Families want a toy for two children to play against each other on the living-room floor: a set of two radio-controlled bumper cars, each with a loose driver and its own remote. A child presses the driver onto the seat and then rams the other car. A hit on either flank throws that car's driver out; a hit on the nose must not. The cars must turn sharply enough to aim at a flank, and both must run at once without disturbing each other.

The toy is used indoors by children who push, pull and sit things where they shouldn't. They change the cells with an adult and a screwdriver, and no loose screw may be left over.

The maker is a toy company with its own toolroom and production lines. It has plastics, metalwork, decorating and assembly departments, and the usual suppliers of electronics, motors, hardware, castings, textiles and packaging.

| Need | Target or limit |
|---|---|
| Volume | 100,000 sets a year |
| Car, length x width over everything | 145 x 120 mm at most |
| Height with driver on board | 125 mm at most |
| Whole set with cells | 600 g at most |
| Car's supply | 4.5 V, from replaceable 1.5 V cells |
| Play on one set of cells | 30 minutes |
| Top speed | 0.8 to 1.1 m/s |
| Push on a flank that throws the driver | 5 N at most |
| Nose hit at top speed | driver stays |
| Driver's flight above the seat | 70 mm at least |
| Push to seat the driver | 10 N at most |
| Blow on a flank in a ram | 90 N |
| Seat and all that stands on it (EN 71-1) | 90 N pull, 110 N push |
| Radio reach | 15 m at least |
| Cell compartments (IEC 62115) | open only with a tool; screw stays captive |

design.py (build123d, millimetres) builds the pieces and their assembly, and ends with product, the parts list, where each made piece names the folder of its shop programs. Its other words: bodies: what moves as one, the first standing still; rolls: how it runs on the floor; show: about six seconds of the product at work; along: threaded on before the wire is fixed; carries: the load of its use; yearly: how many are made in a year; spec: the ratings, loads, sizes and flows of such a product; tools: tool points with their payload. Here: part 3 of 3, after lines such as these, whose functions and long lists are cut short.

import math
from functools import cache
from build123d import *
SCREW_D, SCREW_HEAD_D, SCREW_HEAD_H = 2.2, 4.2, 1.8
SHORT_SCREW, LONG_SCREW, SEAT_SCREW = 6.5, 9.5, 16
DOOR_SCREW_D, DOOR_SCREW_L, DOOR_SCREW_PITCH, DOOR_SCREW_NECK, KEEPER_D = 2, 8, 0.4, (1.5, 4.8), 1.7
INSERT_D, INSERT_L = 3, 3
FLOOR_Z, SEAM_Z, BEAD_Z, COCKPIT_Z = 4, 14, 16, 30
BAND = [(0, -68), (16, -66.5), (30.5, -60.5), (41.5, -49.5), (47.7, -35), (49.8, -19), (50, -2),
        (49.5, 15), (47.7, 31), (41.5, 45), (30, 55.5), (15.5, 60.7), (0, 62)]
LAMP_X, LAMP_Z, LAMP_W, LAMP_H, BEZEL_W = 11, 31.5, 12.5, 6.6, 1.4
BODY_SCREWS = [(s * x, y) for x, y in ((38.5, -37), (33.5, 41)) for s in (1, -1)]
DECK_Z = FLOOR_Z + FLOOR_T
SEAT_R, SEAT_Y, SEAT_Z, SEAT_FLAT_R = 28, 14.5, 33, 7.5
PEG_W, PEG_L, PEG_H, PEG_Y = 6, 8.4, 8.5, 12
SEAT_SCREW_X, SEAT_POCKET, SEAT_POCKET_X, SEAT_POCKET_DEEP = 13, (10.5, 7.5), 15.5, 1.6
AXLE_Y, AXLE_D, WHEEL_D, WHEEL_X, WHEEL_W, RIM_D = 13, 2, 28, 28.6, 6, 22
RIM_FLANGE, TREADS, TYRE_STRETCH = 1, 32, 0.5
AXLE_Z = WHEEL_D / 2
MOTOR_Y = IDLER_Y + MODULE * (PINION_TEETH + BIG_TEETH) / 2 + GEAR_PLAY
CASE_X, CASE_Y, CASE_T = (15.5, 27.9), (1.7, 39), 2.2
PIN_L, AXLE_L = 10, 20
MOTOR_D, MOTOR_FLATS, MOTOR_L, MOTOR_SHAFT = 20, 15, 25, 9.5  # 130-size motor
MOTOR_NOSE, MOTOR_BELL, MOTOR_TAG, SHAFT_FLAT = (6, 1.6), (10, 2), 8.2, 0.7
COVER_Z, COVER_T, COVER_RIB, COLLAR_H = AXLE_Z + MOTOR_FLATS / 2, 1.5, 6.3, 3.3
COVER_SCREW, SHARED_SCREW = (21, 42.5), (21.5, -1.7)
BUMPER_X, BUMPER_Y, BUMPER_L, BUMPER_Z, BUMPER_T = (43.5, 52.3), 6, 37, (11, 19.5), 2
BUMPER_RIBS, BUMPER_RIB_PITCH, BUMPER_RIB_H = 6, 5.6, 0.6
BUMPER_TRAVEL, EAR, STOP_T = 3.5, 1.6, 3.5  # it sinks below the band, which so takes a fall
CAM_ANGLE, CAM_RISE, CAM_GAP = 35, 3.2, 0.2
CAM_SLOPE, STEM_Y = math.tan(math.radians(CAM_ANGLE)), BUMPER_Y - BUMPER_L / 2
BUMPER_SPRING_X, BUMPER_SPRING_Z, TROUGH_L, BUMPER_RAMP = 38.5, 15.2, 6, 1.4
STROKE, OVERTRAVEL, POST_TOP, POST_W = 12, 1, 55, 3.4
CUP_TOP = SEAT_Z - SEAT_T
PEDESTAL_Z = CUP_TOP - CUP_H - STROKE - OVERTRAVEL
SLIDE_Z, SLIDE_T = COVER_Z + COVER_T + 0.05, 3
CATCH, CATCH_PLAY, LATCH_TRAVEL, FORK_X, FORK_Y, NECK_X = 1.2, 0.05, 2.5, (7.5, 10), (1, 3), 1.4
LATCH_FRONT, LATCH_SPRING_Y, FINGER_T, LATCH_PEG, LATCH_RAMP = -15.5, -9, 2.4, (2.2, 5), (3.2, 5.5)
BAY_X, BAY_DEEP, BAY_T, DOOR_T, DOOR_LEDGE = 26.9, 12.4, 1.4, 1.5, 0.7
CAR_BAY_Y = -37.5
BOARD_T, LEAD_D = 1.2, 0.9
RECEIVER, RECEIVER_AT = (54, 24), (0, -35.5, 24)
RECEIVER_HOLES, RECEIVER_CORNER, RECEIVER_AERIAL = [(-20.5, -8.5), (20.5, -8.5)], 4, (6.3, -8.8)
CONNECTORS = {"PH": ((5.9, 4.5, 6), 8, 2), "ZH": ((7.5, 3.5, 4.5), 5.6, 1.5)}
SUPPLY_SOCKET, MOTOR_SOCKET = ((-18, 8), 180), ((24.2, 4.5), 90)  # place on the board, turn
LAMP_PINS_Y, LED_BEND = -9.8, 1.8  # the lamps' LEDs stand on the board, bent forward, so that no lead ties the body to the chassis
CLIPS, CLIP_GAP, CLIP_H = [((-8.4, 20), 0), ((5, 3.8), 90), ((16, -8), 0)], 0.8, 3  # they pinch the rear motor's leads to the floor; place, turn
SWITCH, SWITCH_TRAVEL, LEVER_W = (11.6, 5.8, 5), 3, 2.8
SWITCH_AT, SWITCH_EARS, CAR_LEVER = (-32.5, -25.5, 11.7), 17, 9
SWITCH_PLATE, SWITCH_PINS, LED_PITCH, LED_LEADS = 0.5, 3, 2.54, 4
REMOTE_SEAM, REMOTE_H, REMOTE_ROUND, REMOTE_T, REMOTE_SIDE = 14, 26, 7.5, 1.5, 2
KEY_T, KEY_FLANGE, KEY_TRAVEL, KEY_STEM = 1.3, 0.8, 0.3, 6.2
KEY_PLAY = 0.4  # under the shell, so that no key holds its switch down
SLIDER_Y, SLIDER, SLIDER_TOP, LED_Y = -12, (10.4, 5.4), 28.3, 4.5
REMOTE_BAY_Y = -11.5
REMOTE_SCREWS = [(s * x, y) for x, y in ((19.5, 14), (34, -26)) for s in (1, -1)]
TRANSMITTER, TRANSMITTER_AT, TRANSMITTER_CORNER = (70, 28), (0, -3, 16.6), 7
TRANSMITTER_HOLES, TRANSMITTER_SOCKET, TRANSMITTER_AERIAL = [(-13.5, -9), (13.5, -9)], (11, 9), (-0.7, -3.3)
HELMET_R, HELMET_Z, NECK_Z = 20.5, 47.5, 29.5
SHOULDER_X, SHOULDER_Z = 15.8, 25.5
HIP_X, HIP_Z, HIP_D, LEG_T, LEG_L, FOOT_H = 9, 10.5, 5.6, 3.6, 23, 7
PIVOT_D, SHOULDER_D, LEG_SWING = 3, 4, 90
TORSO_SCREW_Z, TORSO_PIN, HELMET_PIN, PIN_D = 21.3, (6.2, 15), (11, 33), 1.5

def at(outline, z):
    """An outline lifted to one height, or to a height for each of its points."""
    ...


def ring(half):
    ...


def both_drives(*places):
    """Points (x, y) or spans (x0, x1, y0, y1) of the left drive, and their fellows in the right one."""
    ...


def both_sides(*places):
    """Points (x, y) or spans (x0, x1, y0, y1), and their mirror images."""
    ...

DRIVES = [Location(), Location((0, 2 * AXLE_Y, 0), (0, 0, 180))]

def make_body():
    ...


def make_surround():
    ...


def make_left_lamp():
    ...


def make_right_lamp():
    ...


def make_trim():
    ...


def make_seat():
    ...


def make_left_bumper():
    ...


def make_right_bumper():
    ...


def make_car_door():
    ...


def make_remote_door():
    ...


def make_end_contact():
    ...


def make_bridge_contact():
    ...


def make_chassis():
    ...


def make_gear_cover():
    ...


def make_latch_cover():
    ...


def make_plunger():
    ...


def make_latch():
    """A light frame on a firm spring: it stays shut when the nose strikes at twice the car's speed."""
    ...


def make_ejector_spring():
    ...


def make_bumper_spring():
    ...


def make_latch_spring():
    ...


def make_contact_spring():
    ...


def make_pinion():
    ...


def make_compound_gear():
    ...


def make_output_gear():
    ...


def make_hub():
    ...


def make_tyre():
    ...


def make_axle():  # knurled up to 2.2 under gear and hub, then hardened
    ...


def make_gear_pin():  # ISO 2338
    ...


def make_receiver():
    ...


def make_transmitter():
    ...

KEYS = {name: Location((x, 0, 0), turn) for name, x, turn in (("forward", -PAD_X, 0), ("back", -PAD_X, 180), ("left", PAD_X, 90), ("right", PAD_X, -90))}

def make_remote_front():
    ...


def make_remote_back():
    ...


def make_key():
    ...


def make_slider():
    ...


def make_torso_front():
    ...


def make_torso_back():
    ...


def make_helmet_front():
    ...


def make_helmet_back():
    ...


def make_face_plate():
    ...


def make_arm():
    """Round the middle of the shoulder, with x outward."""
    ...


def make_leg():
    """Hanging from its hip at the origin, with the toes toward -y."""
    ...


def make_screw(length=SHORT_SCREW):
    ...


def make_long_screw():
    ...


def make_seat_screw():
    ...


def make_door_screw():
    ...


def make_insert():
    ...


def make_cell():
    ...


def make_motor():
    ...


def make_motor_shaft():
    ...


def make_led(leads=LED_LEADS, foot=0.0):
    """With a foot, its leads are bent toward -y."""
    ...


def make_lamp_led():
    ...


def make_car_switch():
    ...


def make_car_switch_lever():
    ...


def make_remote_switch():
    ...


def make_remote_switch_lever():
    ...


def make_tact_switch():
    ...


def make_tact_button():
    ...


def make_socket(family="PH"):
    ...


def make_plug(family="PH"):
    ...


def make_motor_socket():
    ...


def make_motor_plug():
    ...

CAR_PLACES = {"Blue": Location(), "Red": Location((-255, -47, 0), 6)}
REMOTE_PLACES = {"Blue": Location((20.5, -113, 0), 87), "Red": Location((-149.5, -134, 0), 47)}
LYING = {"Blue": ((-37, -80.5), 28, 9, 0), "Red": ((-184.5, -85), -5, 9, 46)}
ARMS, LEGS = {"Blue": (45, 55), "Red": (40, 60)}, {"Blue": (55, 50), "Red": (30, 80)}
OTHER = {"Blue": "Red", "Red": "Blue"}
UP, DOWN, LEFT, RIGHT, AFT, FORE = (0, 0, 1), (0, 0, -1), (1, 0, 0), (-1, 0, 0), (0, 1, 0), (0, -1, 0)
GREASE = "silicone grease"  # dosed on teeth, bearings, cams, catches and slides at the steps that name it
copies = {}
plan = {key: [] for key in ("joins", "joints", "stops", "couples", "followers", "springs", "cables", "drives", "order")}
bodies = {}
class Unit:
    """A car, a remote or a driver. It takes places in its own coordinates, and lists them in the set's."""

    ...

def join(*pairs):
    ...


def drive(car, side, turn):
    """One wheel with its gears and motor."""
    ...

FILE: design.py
def build_car(colour):
    car = Unit(f"{colour.lower()} car", CAR_PLACES[colour])
    chassis = car.copy("Chassis")
    car.put(chassis)
    steps, (plus, minus) = car.contacts(chassis, FLOOR_Z, CAR_BAY_Y, 3)
    car.steps += [car.insert(chassis, FLOOR_Z, CAR_BAY_Y, 3, True), *steps]
    tyres = [drive(car, side, turn) for side, turn in zip(("left", "right"), DRIVES)]
    cover = car.copy("Gear cover")
    car.put(cover, UP)
    car.screws(both_drives(COVER_SCREW), COVER_Z + COVER_T, UP)

    # Ejector: either bumper's cam draws the latch off the plunger's lugs, at about 3 N and 2 mm of its travel
    latch = car.copy("Latch", body="latch")
    coil = car.spring("latch", (0, LATCH_FRONT - LATCH_TRAVEL, SLIDE_Z + SLIDE_T / 2), AFT, "latch")
    car.put(car.group("sprung latch", car.step(latch), car.step(coil, FORE, 15)), UP, grease=GREASE)
    bumpers = []
    for side, s in (("left", 1), ("right", -1)):
        car.put(car.spring("bumper", (s * BUMPER_SPRING_X, BUMPER_Y, BUMPER_SPRING_Z), (s, 0, 0), f"{side} bumper"), UP)
        bumpers.append(car.copy(f"{side.capitalize()} bumper", body=f"{side} bumper"))
        car.put(bumpers[-1], UP, grease=GREASE)
        slide = car.joint(f"{side} bumper", "slide", (s * BUMPER_X[0], BUMPER_Y, BUMPER_SPRING_Z), (-s, 0, 0), range=[0, BUMPER_TRAVEL])
        car.stops(slide, (0, bumpers[-1], chassis), (BUMPER_TRAVEL, bumpers[-1], chassis))
    lid = car.copy("Latch cover")
    car.put(lid, UP)
    car.screws(both_drives(SHARED_SCREW), COVER_Z + COVER_T + 1.3, UP, "Long screw")
    car.put(car.spring("ejector", (0, AXLE_Y, PEDESTAL_Z), UP, "plunger"), UP, 40)
    plunger = car.copy("Plunger", Location((0, AXLE_Y, -STROKE)), "plunger")
    car.put(plunger, UP, 40, grease=GREASE, aside={latch: car.way((0, -CATCH - 0.3, 0))})  # pressed down until the latch clicks
    slide = car.joint("latch", "slide", (0, FORK_Y[0], SLIDE_Z + SLIDE_T / 2), FORE, range=[0, LATCH_TRAVEL])
    car.stops(slide, (0, latch, cover), (LATCH_TRAVEL, latch, cover))
    plan["followers"].append({"joint": slide, "between": [latch, *bumpers, plunger], "toward": -1})

    # Electrics
    on_switch = Plane(SWITCH_AT, x_dir=AFT, z_dir=DOWN).location
    switch, knob = car.copy("Power switch", on_switch), car.copy("Power switch lever", on_switch * Location((SWITCH_TRAVEL / 2, 0, 0)), "switch")
    car.put([switch, knob], UP)
    car.screws([(SWITCH_AT[0], SWITCH_AT[1] + s * SWITCH_EARS / 2) for s in (1, -1)], SWITCH_AT[2] + SWITCH_PLATE, UP)
    slide = car.joint("switch", "slide", SWITCH_AT, FORE, range=[0, SWITCH_TRAVEL], holds_by=[knob, switch])
    car.stops(slide, (0, knob, switch), (SWITCH_TRAVEL, knob, switch))
    receiver, top = car.copy("Receiver", Location(RECEIVER_AT)), RECEIVER_AT[2] + BOARD_T
    supply, motors = (Location((RECEIVER_AT[0] + x, RECEIVER_AT[1] + y, top), turn) for (x, y), turn in (SUPPLY_SOCKET, MOTOR_SOCKET))
    sockets, plugs = zip(car.connector(receiver, supply), car.connector(receiver, motors, ("Motor socket", "Motor plug")))
    leds = [car.copy("White LED", Plane((x, RECEIVER_AT[1] + LAMP_PINS_Y - LED_BEND, z), x_dir=LEFT, z_dir=FORE).location) for x, z in both_sides((LAMP_X, LAMP_Z))]
    join(*((led, receiver, "solder") for led in leds))
    car.put(car.group("receiver", car.step(receiver), car.step([*sockets, *leds], UP, 10)), UP)
    car.screws([(RECEIVER_AT[0] + x, RECEIVER_AT[1] + y) for x, y in RECEIVER_HOLES], top, UP)
    car.put(list(plugs), UP, 15)
    wire_car(car, plus, minus, supply, motors)

    # Body
    body, surround, trim = car.copy(f"{colour} body"), car.copy("Lamp surround"), car.copy("Rear trim")
    lamps = [car.copy("Left lamp"), car.copy("Right lamp")]
    join((surround, body, "glue"), (trim, body, "glue"), *((lens, surround, "glue") for lens in lamps))
    front = car.group("lamps", car.step(surround), car.step(lamps, FORE, 10))
    car.put(car.group("body", car.step(body), {"put": [front], "path": [car.way((0, 12, 0)), car.way((0, 0, -35))]}, car.step(trim, AFT, 35)), UP, 60)
    car.screws(BODY_SCREWS, SEAM_Z - BAY_T, DOWN)
    seat = car.copy("Seat")
    car.put(seat, UP, 40)
    car.screws(both_sides((SEAT_SCREW_X, AXLE_Y)), SEAT_Z - SEAT_POCKET_DEEP, UP, "Seat screw")
    slide = car.joint("plunger", "slide", (0, AXLE_Y, CUP_TOP - STROKE), DOWN, range=[-STROKE, OVERTRAVEL], holds_by=[plunger, latch],
                      after={car.called("right bumper"): BUMPER_TRAVEL})
    car.stops(slide, (-STROKE, plunger, seat), (OVERTRAVEL, plunger, chassis))
    car.close_bay("Car door", FLOOR_Z, CAR_BAY_Y, 3, True)
    if car.name == FIRST:
        car.lay_down()
    else:
        car.lay_down(RAM_WAY, where=(0, AXLE_Y, 0), about=list(UP), range={"slide": [-AWAY, RAM_RUN + BUMPER_TRAVEL], "turn": [0, RAM_TURN]}, after={"red driver.slide": AWAY})
    return car, tyres, seat


def pole(socket, family, k, above=0.0):
    """Where a lead enters its plug, k pitches from the middle."""
    _, height, pitch = CONNECTORS[family]
    return tuple((socket * Location((k * pitch, 0, height + above))).position)


def wire_car(car, plus, minus, supply, motors):
    into = lambda socket, family, k, dx, dy: [tuple(Vector(pole(socket, family, k, 3.5)) + Vector(dx, dy)), pole(socket, family, k)]
    pin_z, tag_x = SWITCH_AT[2] + SWITCH[2] + 2.5, CASE_X[0] - MOTOR_L - 3
    sx, sy = SWITCH_AT[:2]
    car.lead("red", plus, RIGHT, (-28.5, plus[1] + 1, plus[2] + 2.5), (sx, sy, pin_z), last=(-0.5, 0, -1))
    car.lead("red", (sx, sy - SWITCH_PINS, pin_z), UP, (-29, -30, 28), (-23, -32, 36), *into(supply, "PH", -0.5, -1.5, -2.5))
    car.lead("black", minus, UP, (26.5, -46.5, 21.8), (29, -42.5, 23), (28.5, -37, 29), (21, -29, 39), (0, -24, 39), (-14, -23, 38.5), *into(supply, "PH", 0.5, 1, 2.5))
    ax, ay = (a + b for a, b in zip(RECEIVER_AT, RECEIVER_AERIAL))
    car.lead("black", (ax, ay, RECEIVER_AT[2] + BOARD_T), UP, (ax - 1, ay, 35), (0, ay + 1, 44), (-10, ay + 4, 46), last=RIGHT)  # aerial, a quarter wave, open at its end
    # The front motor drives the right wheel. The rear motor's leads lie one on the other in the clips, under the plunger's lugs.
    (x0, y0), (x1, y1), (x2, y2) = (place for place, _ in CLIPS)
    for k, front, rear in ((-1, "blue", "green"), (1, "yellow", "white")):
        tag, z = 2 * AXLE_Y - MOTOR_Y + k * MOTOR_TAG, DECK_Z + LEAD_D * (1 - k / 2)
        car.lead(front, (-tag_x, tag, AXLE_Z), LEFT, *([(15.5, -4, 14), (16.5, -14, 15)] if k > 0 else []), (16 + k, -18, 20), (16 + k, -21, 29), *into(motors, "ZH", -1 + k / 2, -2.5, 1))
        car.lead(rear, (tag_x, MOTOR_Y + k * MOTOR_TAG, AXLE_Z), RIGHT, *([(-16.5, 39, 11), (-13.5, 28, 7)] if k > 0 else [(-14.3, 25.5, 11), (-11.5, 24, 7.5)]),
                 (x0, y0 + 1, z), (x0, y0 - 2, z), (x0, 9, z), (x1 - 9, y1, z), (x1 + 3, y1, z), (x2 - 2, 0, z), (x2, y2 + 2, z), (x2, y2 - 2, z),
                 (20 + k * 0.6, -16, 10), (22 + k * 0.6, -18, 20), (22 + k * 0.6, -21, 29), *into(motors, "ZH", 1 + k / 2, 0, 3))


def build_remote(colour):
    remote = Unit(f"{colour.lower()} remote", REMOTE_PLACES[colour])
    front, board, top = remote.copy(f"{colour} remote front"), remote.copy("Transmitter", Location(TRANSMITTER_AT)), TRANSMITTER_AT[2] + BOARD_T
    remote.put(front)
    keys, switches = [], []
    for name, place in KEYS.items():
        under = Location((place * Location((0, KEY_STEM, top))).position)
        key, case, button = remote.copy(f"{OTHER[colour]} key", place, name), remote.copy("Tactile switch", under), remote.copy("Tactile switch button", under, name)
        join((case, board, "solder"))
        # The dome in the switch holds button and key up, and only the key can rise into its play
        slide = remote.joint(name, "slide", under.position, DOWN, range=[-KEY_PLAY, KEY_TRAVEL], holds_by=[button, case])
        remote.stops(slide, (-KEY_PLAY, key, front), (KEY_TRAVEL, button, case))
        keys.append(key)
        switches.append(remote.step([case, button], UP, 10))
    on_switch = Location((0, SLIDER_Y, top + SWITCH[2]))
    switch, knob = remote.copy("Slide switch", on_switch), remote.copy("Slide switch lever", on_switch * Location((SWITCH_TRAVEL / 2, 0, 0)), "power")
    slider = remote.copy(f"{OTHER[colour]} slider", Location((SWITCH_TRAVEL / 2, SLIDER_Y, 0)), "power")
    slide = remote.joint("power", "slide", on_switch.position, RIGHT, range=[0, SWITCH_TRAVEL], holds_by=[knob, switch])
    remote.stops(slide, (0, knob, switch), (SWITCH_TRAVEL, knob, switch))
    led = remote.copy("Red LED", Location((0, LED_Y, top + LED_LEADS)))
    x, y = (a + b for a, b in zip(TRANSMITTER_AT, TRANSMITTER_SOCKET))
    supply = Location((x, y, TRANSMITTER_AT[2]), (180, 0, 0))
    socket, plug = remote.connector(board, supply)
    join((switch, board, "solder"), (led, board, "solder"))
    remote.put(keys, DOWN, 20)
    fitted = [*switches, *(remote.step(part, UP, 10) for part in ([switch, knob], slider, led)), remote.step(socket, DOWN, 10)]
    remote.put(remote.group("transmitter", remote.step(board), *fitted), DOWN, 20)
    remote.screws([(TRANSMITTER_AT[0] + hx, TRANSMITTER_AT[1] + hy) for hx, hy in TRANSMITTER_HOLES], TRANSMITTER_AT[2], DOWN)
    remote.put(plug, DOWN, 15)
    back = remote.copy(f"{colour} remote back")
    steps, (plus, minus) = remote.contacts(back, 0, REMOTE_BAY_Y, 2)
    remote.put(remote.group("back shell", remote.step(back), remote.insert(back, 0, REMOTE_BAY_Y, 2, False), *steps), DOWN, 25)
    remote.screws(REMOTE_SCREWS, REMOTE_SEAM - BAY_T, DOWN)
    remote.close_bay(f"{colour} remote door", 0, REMOTE_BAY_Y, 2, False)
    for wire, tag, k in (("red", plus, -1), ("black", minus, 1)):
        z = 6.3 - k * 0.6
        remote.lead(wire, tag, RIGHT, (-30.5 - k, tag[1] + 5, 13), (-28.5 - k, 3.5 + k, 8), (-19, 6.5, z), (-8, 9, z), (0, 10, z), (x - 3 + k, y + 1.5, z - 0.8),
                    pole(supply, "PH", k / 2), last=UP)
    ax, ay = (a + b for a, b in zip(TRANSMITTER_AT, TRANSMITTER_AERIAL))
    remote.lead("black", (ax, ay, top), UP, (ax + 4, ay + 3, top + 3.8), (ax + 6, ay + 14, top + 3.8), (ax + 15, ay + 18, top + 3.8), last=LEFT)  # aerial, a quarter wave, open at its end
    remote.lay_down(FORE, range=[0, BACK_UP])


def lying(colour):
    (x, y), heading, lift, roll = LYING[colour]
    return Location((x, y, HELMET_R), heading) * Rotation(lift - 90, 0, 0) * Rotation(0, 0, -roll) * Location((0, 0, -HELMET_Z))


def hand_move(start, end):
    move = end * start.inverse()
    turn = move.wrapped.Transformation().GetRotation()
    about, angle = Vector(turn.X(), turn.Y(), turn.Z()).normalized(), 2 * math.acos(turn.W())
    shift = move.position.dot(about) / about.Z
    chord = move.position - Vector(0, 0, shift)
    return chord / 2 + about.cross(chord) / (2 * math.tan(angle / 2)), about, math.degrees(angle), shift


def build_driver(colour):
    driver = Unit(f"{colour.lower()} driver", lying(colour))
    front, back = (driver.copy(f"{colour} torso {half}") for half in ("front", "back"))
    driver.put(front)
    limbs = []
    for side, s, arm, leg in zip(("left", "right"), (1, -1), ARMS[colour], LEGS[colour]):
        shoulder, hip = (s * SHOULDER_X, 0, SHOULDER_Z), (s * HIP_X, 0, HIP_Z)
        limbs += [driver.copy("Arm", Location(shoulder, (-arm, 0, 90 - s * 90)), f"{side} arm"), driver.copy("Leg", Location(hip, (-leg, 0, 0)), f"{side} leg")]
        # Each limb holds by friction: its peg is tight in the eye that the halves form as they close
        driver.joint(f"{side} arm", "hinge", shoulder, RIGHT, holds_by=[limbs[-2], back])
        hinge = driver.joint(f"{side} leg", "hinge", hip, RIGHT, range=[-leg, LEG_SWING - leg], holds_by=[limbs[-1], back])
        driver.stops(hinge, (-leg, limbs[-1], back), (LEG_SWING - leg, limbs[-1], front))
        driver.put(limbs[-2], AFT, 25)
        driver.put(limbs[-1], AFT, 40, turn={"at": driver.point(hip), "axis": driver.way(LEFT), "angle": leg})
    driver.put(back, AFT, 25)
    driver.put(driver.copy("Screw", Plane((0, BAY_T, TORSO_SCREW_Z), z_dir=AFT).location), AFT, 25)
    visor, nape, face = driver.copy(f"{colour} helmet front"), driver.copy(f"{colour} helmet back"), driver.copy("Face")
    join((face, visor, "glue"), (visor, nape, "glue"), (visor, front, "glue"))
    driver.put(driver.group("helmet", driver.step(visor), driver.step(face, AFT, 25)), FORE, 30)
    driver.put(nape, AFT, 30)
    pivot, about, angle, drop = hand_move(driver.place, CAR_PLACES[colour] * Location((0, AXLE_Y, SEAT_Z)))
    car = f"{colour.lower()} car"
    sitting = {f"{driver.name} {side} leg": LEG_SWING - leg for side, leg in zip(("left", "right"), LEGS[colour])}
    driver.lay_down(UP, car, (driver.place.inverse() * Location(pivot)).position, about=list(about), range={"slide": [drop, AWAY], "turn": [0, angle]},
                    after={f"{driver.name}.slide": AWAY, f"{driver.name}.turn": angle, f"{car} plunger": OVERTRAVEL, **sitting})
    return angle, drop


FIRST, BACK_UP, RAM_HEADING, LIFT, AWAY = "blue car", 90, 13, 100, 150
RAM_WAY, RAM_TURN = Vector(LEFT).rotate(Axis.Z, RAM_HEADING), 90 + RAM_HEADING - CAR_PLACES["Red"].orientation.Z
turned = CAR_PLACES["Red"] * Location((0, AXLE_Y, 0), RAM_TURN) * Location((0, -AXLE_Y, 0))
RAM_RUN = (-BUMPER_X[1] - BUMPER_RIB_H - (turned * ring(at(BAND, SEAM_Z))).bounding_box().max.X) / RAM_WAY.X
(blue_car, blue_tyres, blue_seat), (red_car, _, red_seat) = map(build_car, CAR_PLACES)
for colour in REMOTE_PLACES:
    build_remote(colour)
seating = {colour: build_driver(colour) for colour in LYING}

if __name__ == "__main__":
    made = cache(lambda make: make())
    placed = lambda piece, make: [place * made(make) for place in copies[piece]]
    assembly = Compound(children=[
        *placed("Chassis", make_chassis),  # Chassis

        *placed("Blue body", make_body),  # Blue body
        *placed("Red body", make_body),  # Red body
        *placed("Seat", make_seat),  # Seat
        *placed("Lamp surround", make_surround),  # Lamp surround
        *placed("Left lamp", make_left_lamp),  # Left lamp
        *placed("Right lamp", make_right_lamp),  # Right lamp
        *placed("Rear trim", make_trim),  # Rear trim
        *placed("Left bumper", make_left_bumper),  # Left bumper
        *placed("Right bumper", make_right_bumper),  # Right bumper
        *placed("Car door", make_car_door),  # Car door
        *placed("Gear cover", make_gear_cover),  # Gear cover
        *placed("Latch cover", make_latch_cover),  # Latch cover
        *placed("Latch", make_latch),  # Latch
        *placed("Plunger", make_plunger),  # Plunger
        *placed("Ejector spring", make_ejector_spring),  # Ejector spring
        *placed("Bumper spring", make_bumper_spring),  # Bumper spring
        *placed("Latch spring", make_latch_spring),  # Latch spring
        *placed("Pinion", make_pinion),  # Pinion
        *placed("Compound gear", make_compound_gear),  # Compound gear
        *placed("Output gear", make_output_gear),  # Output gear
        *placed("Axle", make_axle),  # Axle
        *placed("Gear pin", make_gear_pin),  # Gear pin
        *placed("Hub", make_hub),  # Hub
        *placed("Tyre", make_tyre),  # Tyre
        *placed("Motor", make_motor),  # Motor
        *placed("Motor shaft", make_motor_shaft),  # Motor shaft
        *placed("Receiver", make_receiver),  # Receiver
        *placed("Power switch", make_car_switch),  # Power switch
        *placed("Power switch lever", make_car_switch_lever),  # Power switch lever
        *placed("White LED", make_lamp_led),  # White LED
        *placed("Socket", make_socket),  # Socket
        *placed("Plug", make_plug),  # Plug
        *placed("Motor socket", make_motor_socket),  # Motor socket
        *placed("Motor plug", make_motor_plug),  # Motor plug
        *placed("End contact", make_end_contact),  # End contact
        *placed("Bridge contact", make_bridge_contact),  # Bridge contact
        *placed("Contact spring", make_contact_spring),  # Contact spring
        *placed("Cell", make_cell),  # Cell
        *placed("Blue remote front", make_remote_front),  # Blue remote front
        *placed("Red remote front", make_remote_front),  # Red remote front
        *placed("Blue remote back", make_remote_back),  # Blue remote back
        *placed("Red remote back", make_remote_back),  # Red remote back
        *placed("Blue remote door", make_remote_door),  # Blue remote door
        *placed("Red remote door", make_remote_door),  # Red remote door
        *placed("Blue key", make_key),  # Blue key
        *placed("Red key", make_key),  # Red key
        *placed("Blue slider", make_slider),  # Blue slider
        *placed("Red slider", make_slider),  # Red slider
        *placed("Transmitter", make_transmitter),  # Transmitter
        *placed("Tactile switch", make_tact_switch),  # Tactile switch
        *placed("Tactile switch button", make_tact_button),  # Tactile switch button
        *placed("Slide switch", make_remote_switch),  # Slide switch
        *placed("Slide switch lever", make_remote_switch_lever),  # Slide switch lever
        *placed("Red LED", make_led),  # Red LED
        *placed("Blue torso front", make_torso_front),  # Blue torso front
        *placed("Red torso front", make_torso_front),  # Red torso front
        *placed("Blue torso back", make_torso_back),  # Blue torso back
        *placed("Red torso back", make_torso_back),  # Red torso back
        *placed("Blue helmet front", make_helmet_front),  # Blue helmet front
        *placed("Red helmet front", make_helmet_front),  # Red helmet front
        *placed("Blue helmet back", make_helmet_back),  # Blue helmet back
        *placed("Red helmet back", make_helmet_back),  # Red helmet back
        *placed("Face", make_face_plate),  # Face
        *placed("Arm", make_arm),  # Arm
        *placed("Leg", make_leg),  # Leg
        *placed("Screw", make_screw),  # Screw
        *placed("Long screw", make_long_screw),  # Long screw
        *placed("Seat screw", make_seat_screw),  # Seat screw
        *placed("Door screw", make_door_screw),  # Door screw
        *placed("Insert", make_insert),  # Insert
    ])

COLOURS = {"Blue": "#0878d0 plastic", "Red": "#d8201a plastic"}
BLACK, YELLOW, NATURAL = "#161618 plastic", "#f6d83c plastic", "white plastic"
moulded = lambda folder, finish=BLACK, material="ABS", **more: {"folder": folder, "material": material, "finish": finish, **more}
bought = lambda name, finish, material, grams: {"bought": name, "finish": finish, "material": material, "grams": grams}
MOTOR_NAME, SWITCH_NAME = "130-size brushed DC motor 4.5 V 0.5 A, 10000 rpm, flatted shaft, with suppressor", "slide switch 1P2T 30 V 2 A"


def drivers(over, turned=True):
    moves = {}
    for colour, (angle, shift) in seating.items():
        moves |= {f"{colour.lower()} driver.turn": angle * turned, f"{colour.lower()} driver.slide": over + shift * turned}
    return moves


def pressed(*keys):
    return {f"{colour} remote {key}": KEY_TRAVEL * (f"{colour} {key}" in keys) for colour in ("blue", "red") for key in KEYS}


def red_car_at(turn, run):
    arc = math.radians(turn) * (WHEEL_X + RIM_FLANGE + WHEEL_W / 2)
    wheels = {f"red car {side} wheel": math.degrees((run - BACK_UP - s * arc) / AXLE_Z) for side, s in (("left", 1), ("right", -1))}
    return {"red car.turn": turn, "red car.slide": run, **wheels}


RELEASED = STROKE + OVERTRAVEL  # so high the freed plunger lifts a driver off his seat
SITTING = {f"{colour.lower()} driver {side} leg": LEG_SWING - leg for colour in LEGS for side, leg in zip(("left", "right"), LEGS[colour])}
SWITCHED_ON = {f"{colour} {switch}": SWITCH_TRAVEL for colour in ("blue", "red") for switch in ("car switch", "remote power")}
SHOW = [
    {"move": drivers(70, False), "seconds": 0.4},
    {"move": {**drivers(45), **SITTING}, "seconds": 0.8},
    {"move": {**drivers(OVERTRAVEL), **SWITCHED_ON}, "seconds": 0.4},
    {"move": pressed("blue back", "red back"), "light": True, "seconds": 0.15},
    {"move": {"roll": -BACK_UP, "blue remote": BACK_UP, "red remote": BACK_UP, **red_car_at(0, 0)}, "seconds": 0.8},
    {"move": pressed("red left"), "seconds": 0.1},
    {"move": red_car_at(RAM_TURN, 0), "seconds": 0.7},
    {"move": pressed("red forward"), "seconds": 0.1},
    {"move": red_car_at(RAM_TURN, RAM_RUN), "seconds": 0.6, "steady": True},
    {"move": {**red_car_at(RAM_TURN, RAM_RUN + BUMPER_TRAVEL), "blue car right bumper": BUMPER_TRAVEL}, "seconds": 0.15, "steady": True},
    {"move": {"blue car plunger": -STROKE, "blue driver.slide": seating["Blue"][1] + RELEASED}, "seconds": 0.1, "steady": True},
    {"move": {"blue driver.slide": seating["Blue"][1] + LIFT, "blue driver left arm": 100, "blue driver right arm": 100, **pressed("red back")}, "seconds": 0.7},
    {"move": {**red_car_at(RAM_TURN, RAM_RUN - 40), "blue car right bumper": 0, "blue driver.slide": seating["Blue"][1] + RELEASED}, "seconds": 0.8},
    {"move": {"blue car plunger": OVERTRAVEL, "blue driver.slide": seating["Blue"][1], **pressed()}, "seconds": 0.4},
    {"move": {"blue car plunger": 0, "blue driver.slide": seating["Blue"][1] + OVERTRAVEL}, "seconds": 0.1},
]

# Car rail: 4.5 V from three lithium AAA cells, 1.7 A at most, through the power switch and a 2 A plug to the receiver, with its 1.1 A resettable fuse and reverse guard.
#   It feeds two bridges of four MOSFETs (4 A), each with a shunt and two leads to its motor through a 1 A plug. One output of the controller opens each diagonal.
#   A motor draws 0.5 A at its rated load. The controller reads the shunt and cuts the pulses short at 0.67 A, also when the motor is stalled or reversed.
#   It lets a motor run out for 50 ms before it reverses, ramps a start over 0.1 s, and stops a motor that stays at the limit for 2 s until its key is let go.
#   The two lamps are on the board (10 mA each through 150 ohms).
# Radio rail: 3 V, 22 mA, from a regulator behind a diode and 470 uF, which bridge 40 ms without supply. While the controller is off or in reset, resistors keep all MOSFETs shut.
#   The power switch cuts the drives; they also stop when the signal is lost. There is no holding brake, encoder or sensor.
# Remote rail: 3 V from two AAA cells, 25 mA, through two leads, a 200 mA resettable fuse and the slide switch to the transmitter, its four keys and its lamp.
product = {
    "name": "Radio-controlled bumper cars with ejecting drivers, set of two",
    "yearly": 100000,
    "pieces": {
        **{f"{colour} {part}": moulded(part.replace(" ", "_"), finish) for colour, finish in COLOURS.items()
           for part in ("body", "remote front", "remote back", "remote door", "key", "slider", "torso front", "torso back", "helmet front", "helmet back")},
        **{name: moulded(name.lower().replace(" ", "_")) for name in ("Chassis", "Seat", "Lamp surround", "Car door", "Gear cover", "Latch cover", "Hub", "Face", "Leg")},
        # The lamps are of a grade that lets the light through
        **{name: moulded(name.lower().replace(" ", "_"), YELLOW) for name in ("Left lamp", "Right lamp", "Rear trim", "Left bumper", "Right bumper")},
        **{name: moulded(name.lower().replace(" ", "_"), NATURAL, "acetal (POM)") for name in ("Latch", "Pinion", "Output gear")},
        "Arm": moulded("arm", BLACK, "acetal (POM)"),
        "Plunger": moulded("plunger", BLACK, "PA6-GF30"),
        "Compound gear": moulded("compound_gear", NATURAL, "PA6"),
        "Tyre": moulded("tyre", "black rubber", "TPE"),
        **{f"{kind.capitalize()} spring": {"folder": f"{kind}_spring", "material": "stainless steel 304", "finish": "stainless steel"} for kind in ("ejector", "bumper", "latch")},
        "Contact spring": {"folder": "contact_spring", "material": "spring steel", "finish": "nickel"},
        "Axle": {"folder": "axle", "material": "bolt steel 23MnB4", "finish": "nickel"},
        "End contact": {"folder": "end_contact", "material": "steel DC01", "finish": "nickel"},
        "Bridge contact": {"folder": "bridge_contact", "material": "steel DC01", "finish": "nickel"},
        "Receiver": {"folder": "receiver", "material": "FR4", "finish": "green"},
        "Transmitter": {"folder": "transmitter", "material": "FR4", "finish": "green"},
        "Gear pin": {"bought": f"ISO2338 {AXLE_D}x{PIN_L}"},
        "Screw": {"bought": f"TAPPING {SCREW_D}x{SHORT_SCREW}"},
        "Long screw": {"bought": f"TAPPING {SCREW_D}x{LONG_SCREW}"},
        "Seat screw": {"bought": f"TAPPING {SCREW_D}x{SEAT_SCREW}", "finish": "blackened steel"},
        "Door screw": {**bought(f"captive pan-head screw M{DOOR_SCREW_D} x {DOOR_SCREW_L} with a reduced shank", "zinc steel", "steel", 0.3),
                       "threads": [{"male": True, "d": DOOR_SCREW_D, "pitch": DOOR_SCREW_PITCH, "from": [0, 0, -DOOR_SCREW_NECK[1]], "to": [0, 0, -DOOR_SCREW_L]}]},
        "Insert": {"bought": f"INSERT M{DOOR_SCREW_D}x{INSERT_L}"},
        "Cell": {"bought": "CELL AAA", "grams": 11.5},  # alkaline in the remotes; the cars take lithium ones, at 7.6 g
        "White LED": bought("white LED 3 mm 3 V 20 mA", "clear", "epoxy", 0.15),
        "Red LED": bought("red LED 3 mm 2 V 20 mA", "#8c1410 plastic", "epoxy", 0.15),
        # The motor's suppressor, 100 nF across its tags, isn't drawn
        "Motor": bought(MOTOR_NAME, "zinc steel", "steel", 14),
        "Motor shaft": bought(MOTOR_NAME, "steel", "steel", 0.9),
        "Power switch": bought(SWITCH_NAME + ", with ears", "zinc steel", "steel", 1),
        "Power switch lever": bought(SWITCH_NAME + ", with ears", BLACK, "acetal (POM)", 0.15),
        "Slide switch": bought(SWITCH_NAME + ", for boards", "zinc steel", "steel", 0.7),
        "Slide switch lever": bought(SWITCH_NAME + ", for boards", BLACK, "acetal (POM)", 0.1),
        "Tactile switch": bought("tactile switch 6 x 6 x 5, 12 V 50 mA, sprung", BLACK, "PA6", 0.2),
        "Tactile switch button": bought("tactile switch 6 x 6 x 5, 12 V 50 mA, sprung", BLACK, "PA6", 0.04),
        "Socket": bought("JST B2B-PH-K two-pole socket 2 A", NATURAL, "PA6", 0.15),
        "Plug": bought("JST PHR-2 keyed two-pole plug 2 A", NATURAL, "PA6", 0.12),
        "Motor socket": bought("JST B4B-ZR four-pole socket 1 A", NATURAL, "PA6", 0.15),
        "Motor plug": bought("JST ZHR-4 keyed four-pole plug 1 A", NATURAL, "PA6", 0.12),
    },
    "bodies": bodies,
    **plan,
    "rolls": {"along": list(FORE), "wheels": [[blue_car.called(f"{side} wheel"), tyre] for side, tyre in zip(("left", "right"), blue_tyres)]},
    "tools": [{"on": seat, "at": car.point((0, PEG_Y, SEAT_Z)), "payload_kg": 0.025} for car, seat in ((blue_car, blue_seat), (red_car, red_seat))],
    "carries": [{"on": [blue_seat], "newtons": 20}],  # a child presses the driver home
    "show": SHOW,
    "spec": {"grams": 520,
             "volts": 4.5,  # the cars; the remotes run on 3 V
             "run_hours": 0.5,
             "work": [{"drive": f"blue car {side} bumper", "by": "finger", "out": "blue car latch", "travel": round((BUMPER_TRAVEL - CAM_GAP) * CAM_SLOPE, 1)} for side in ("left", "right")],
             "loads": [{"joint": "blue car right bumper", "newtons": 90},  # rammed at 0.9 m/s
                       {"on": blue_seat, "newtons": 90, "way": list(UP), "at": blue_car.point((0, PEG_Y, SEAT_Z))},  # the tension test of EN 71-1, on peg or post
                       {"on": blue_seat, "newtons": 110, "way": list(DOWN), "at": blue_car.point((0, PEG_Y, SEAT_Z))}]},  # the compression test of EN 71-1
}
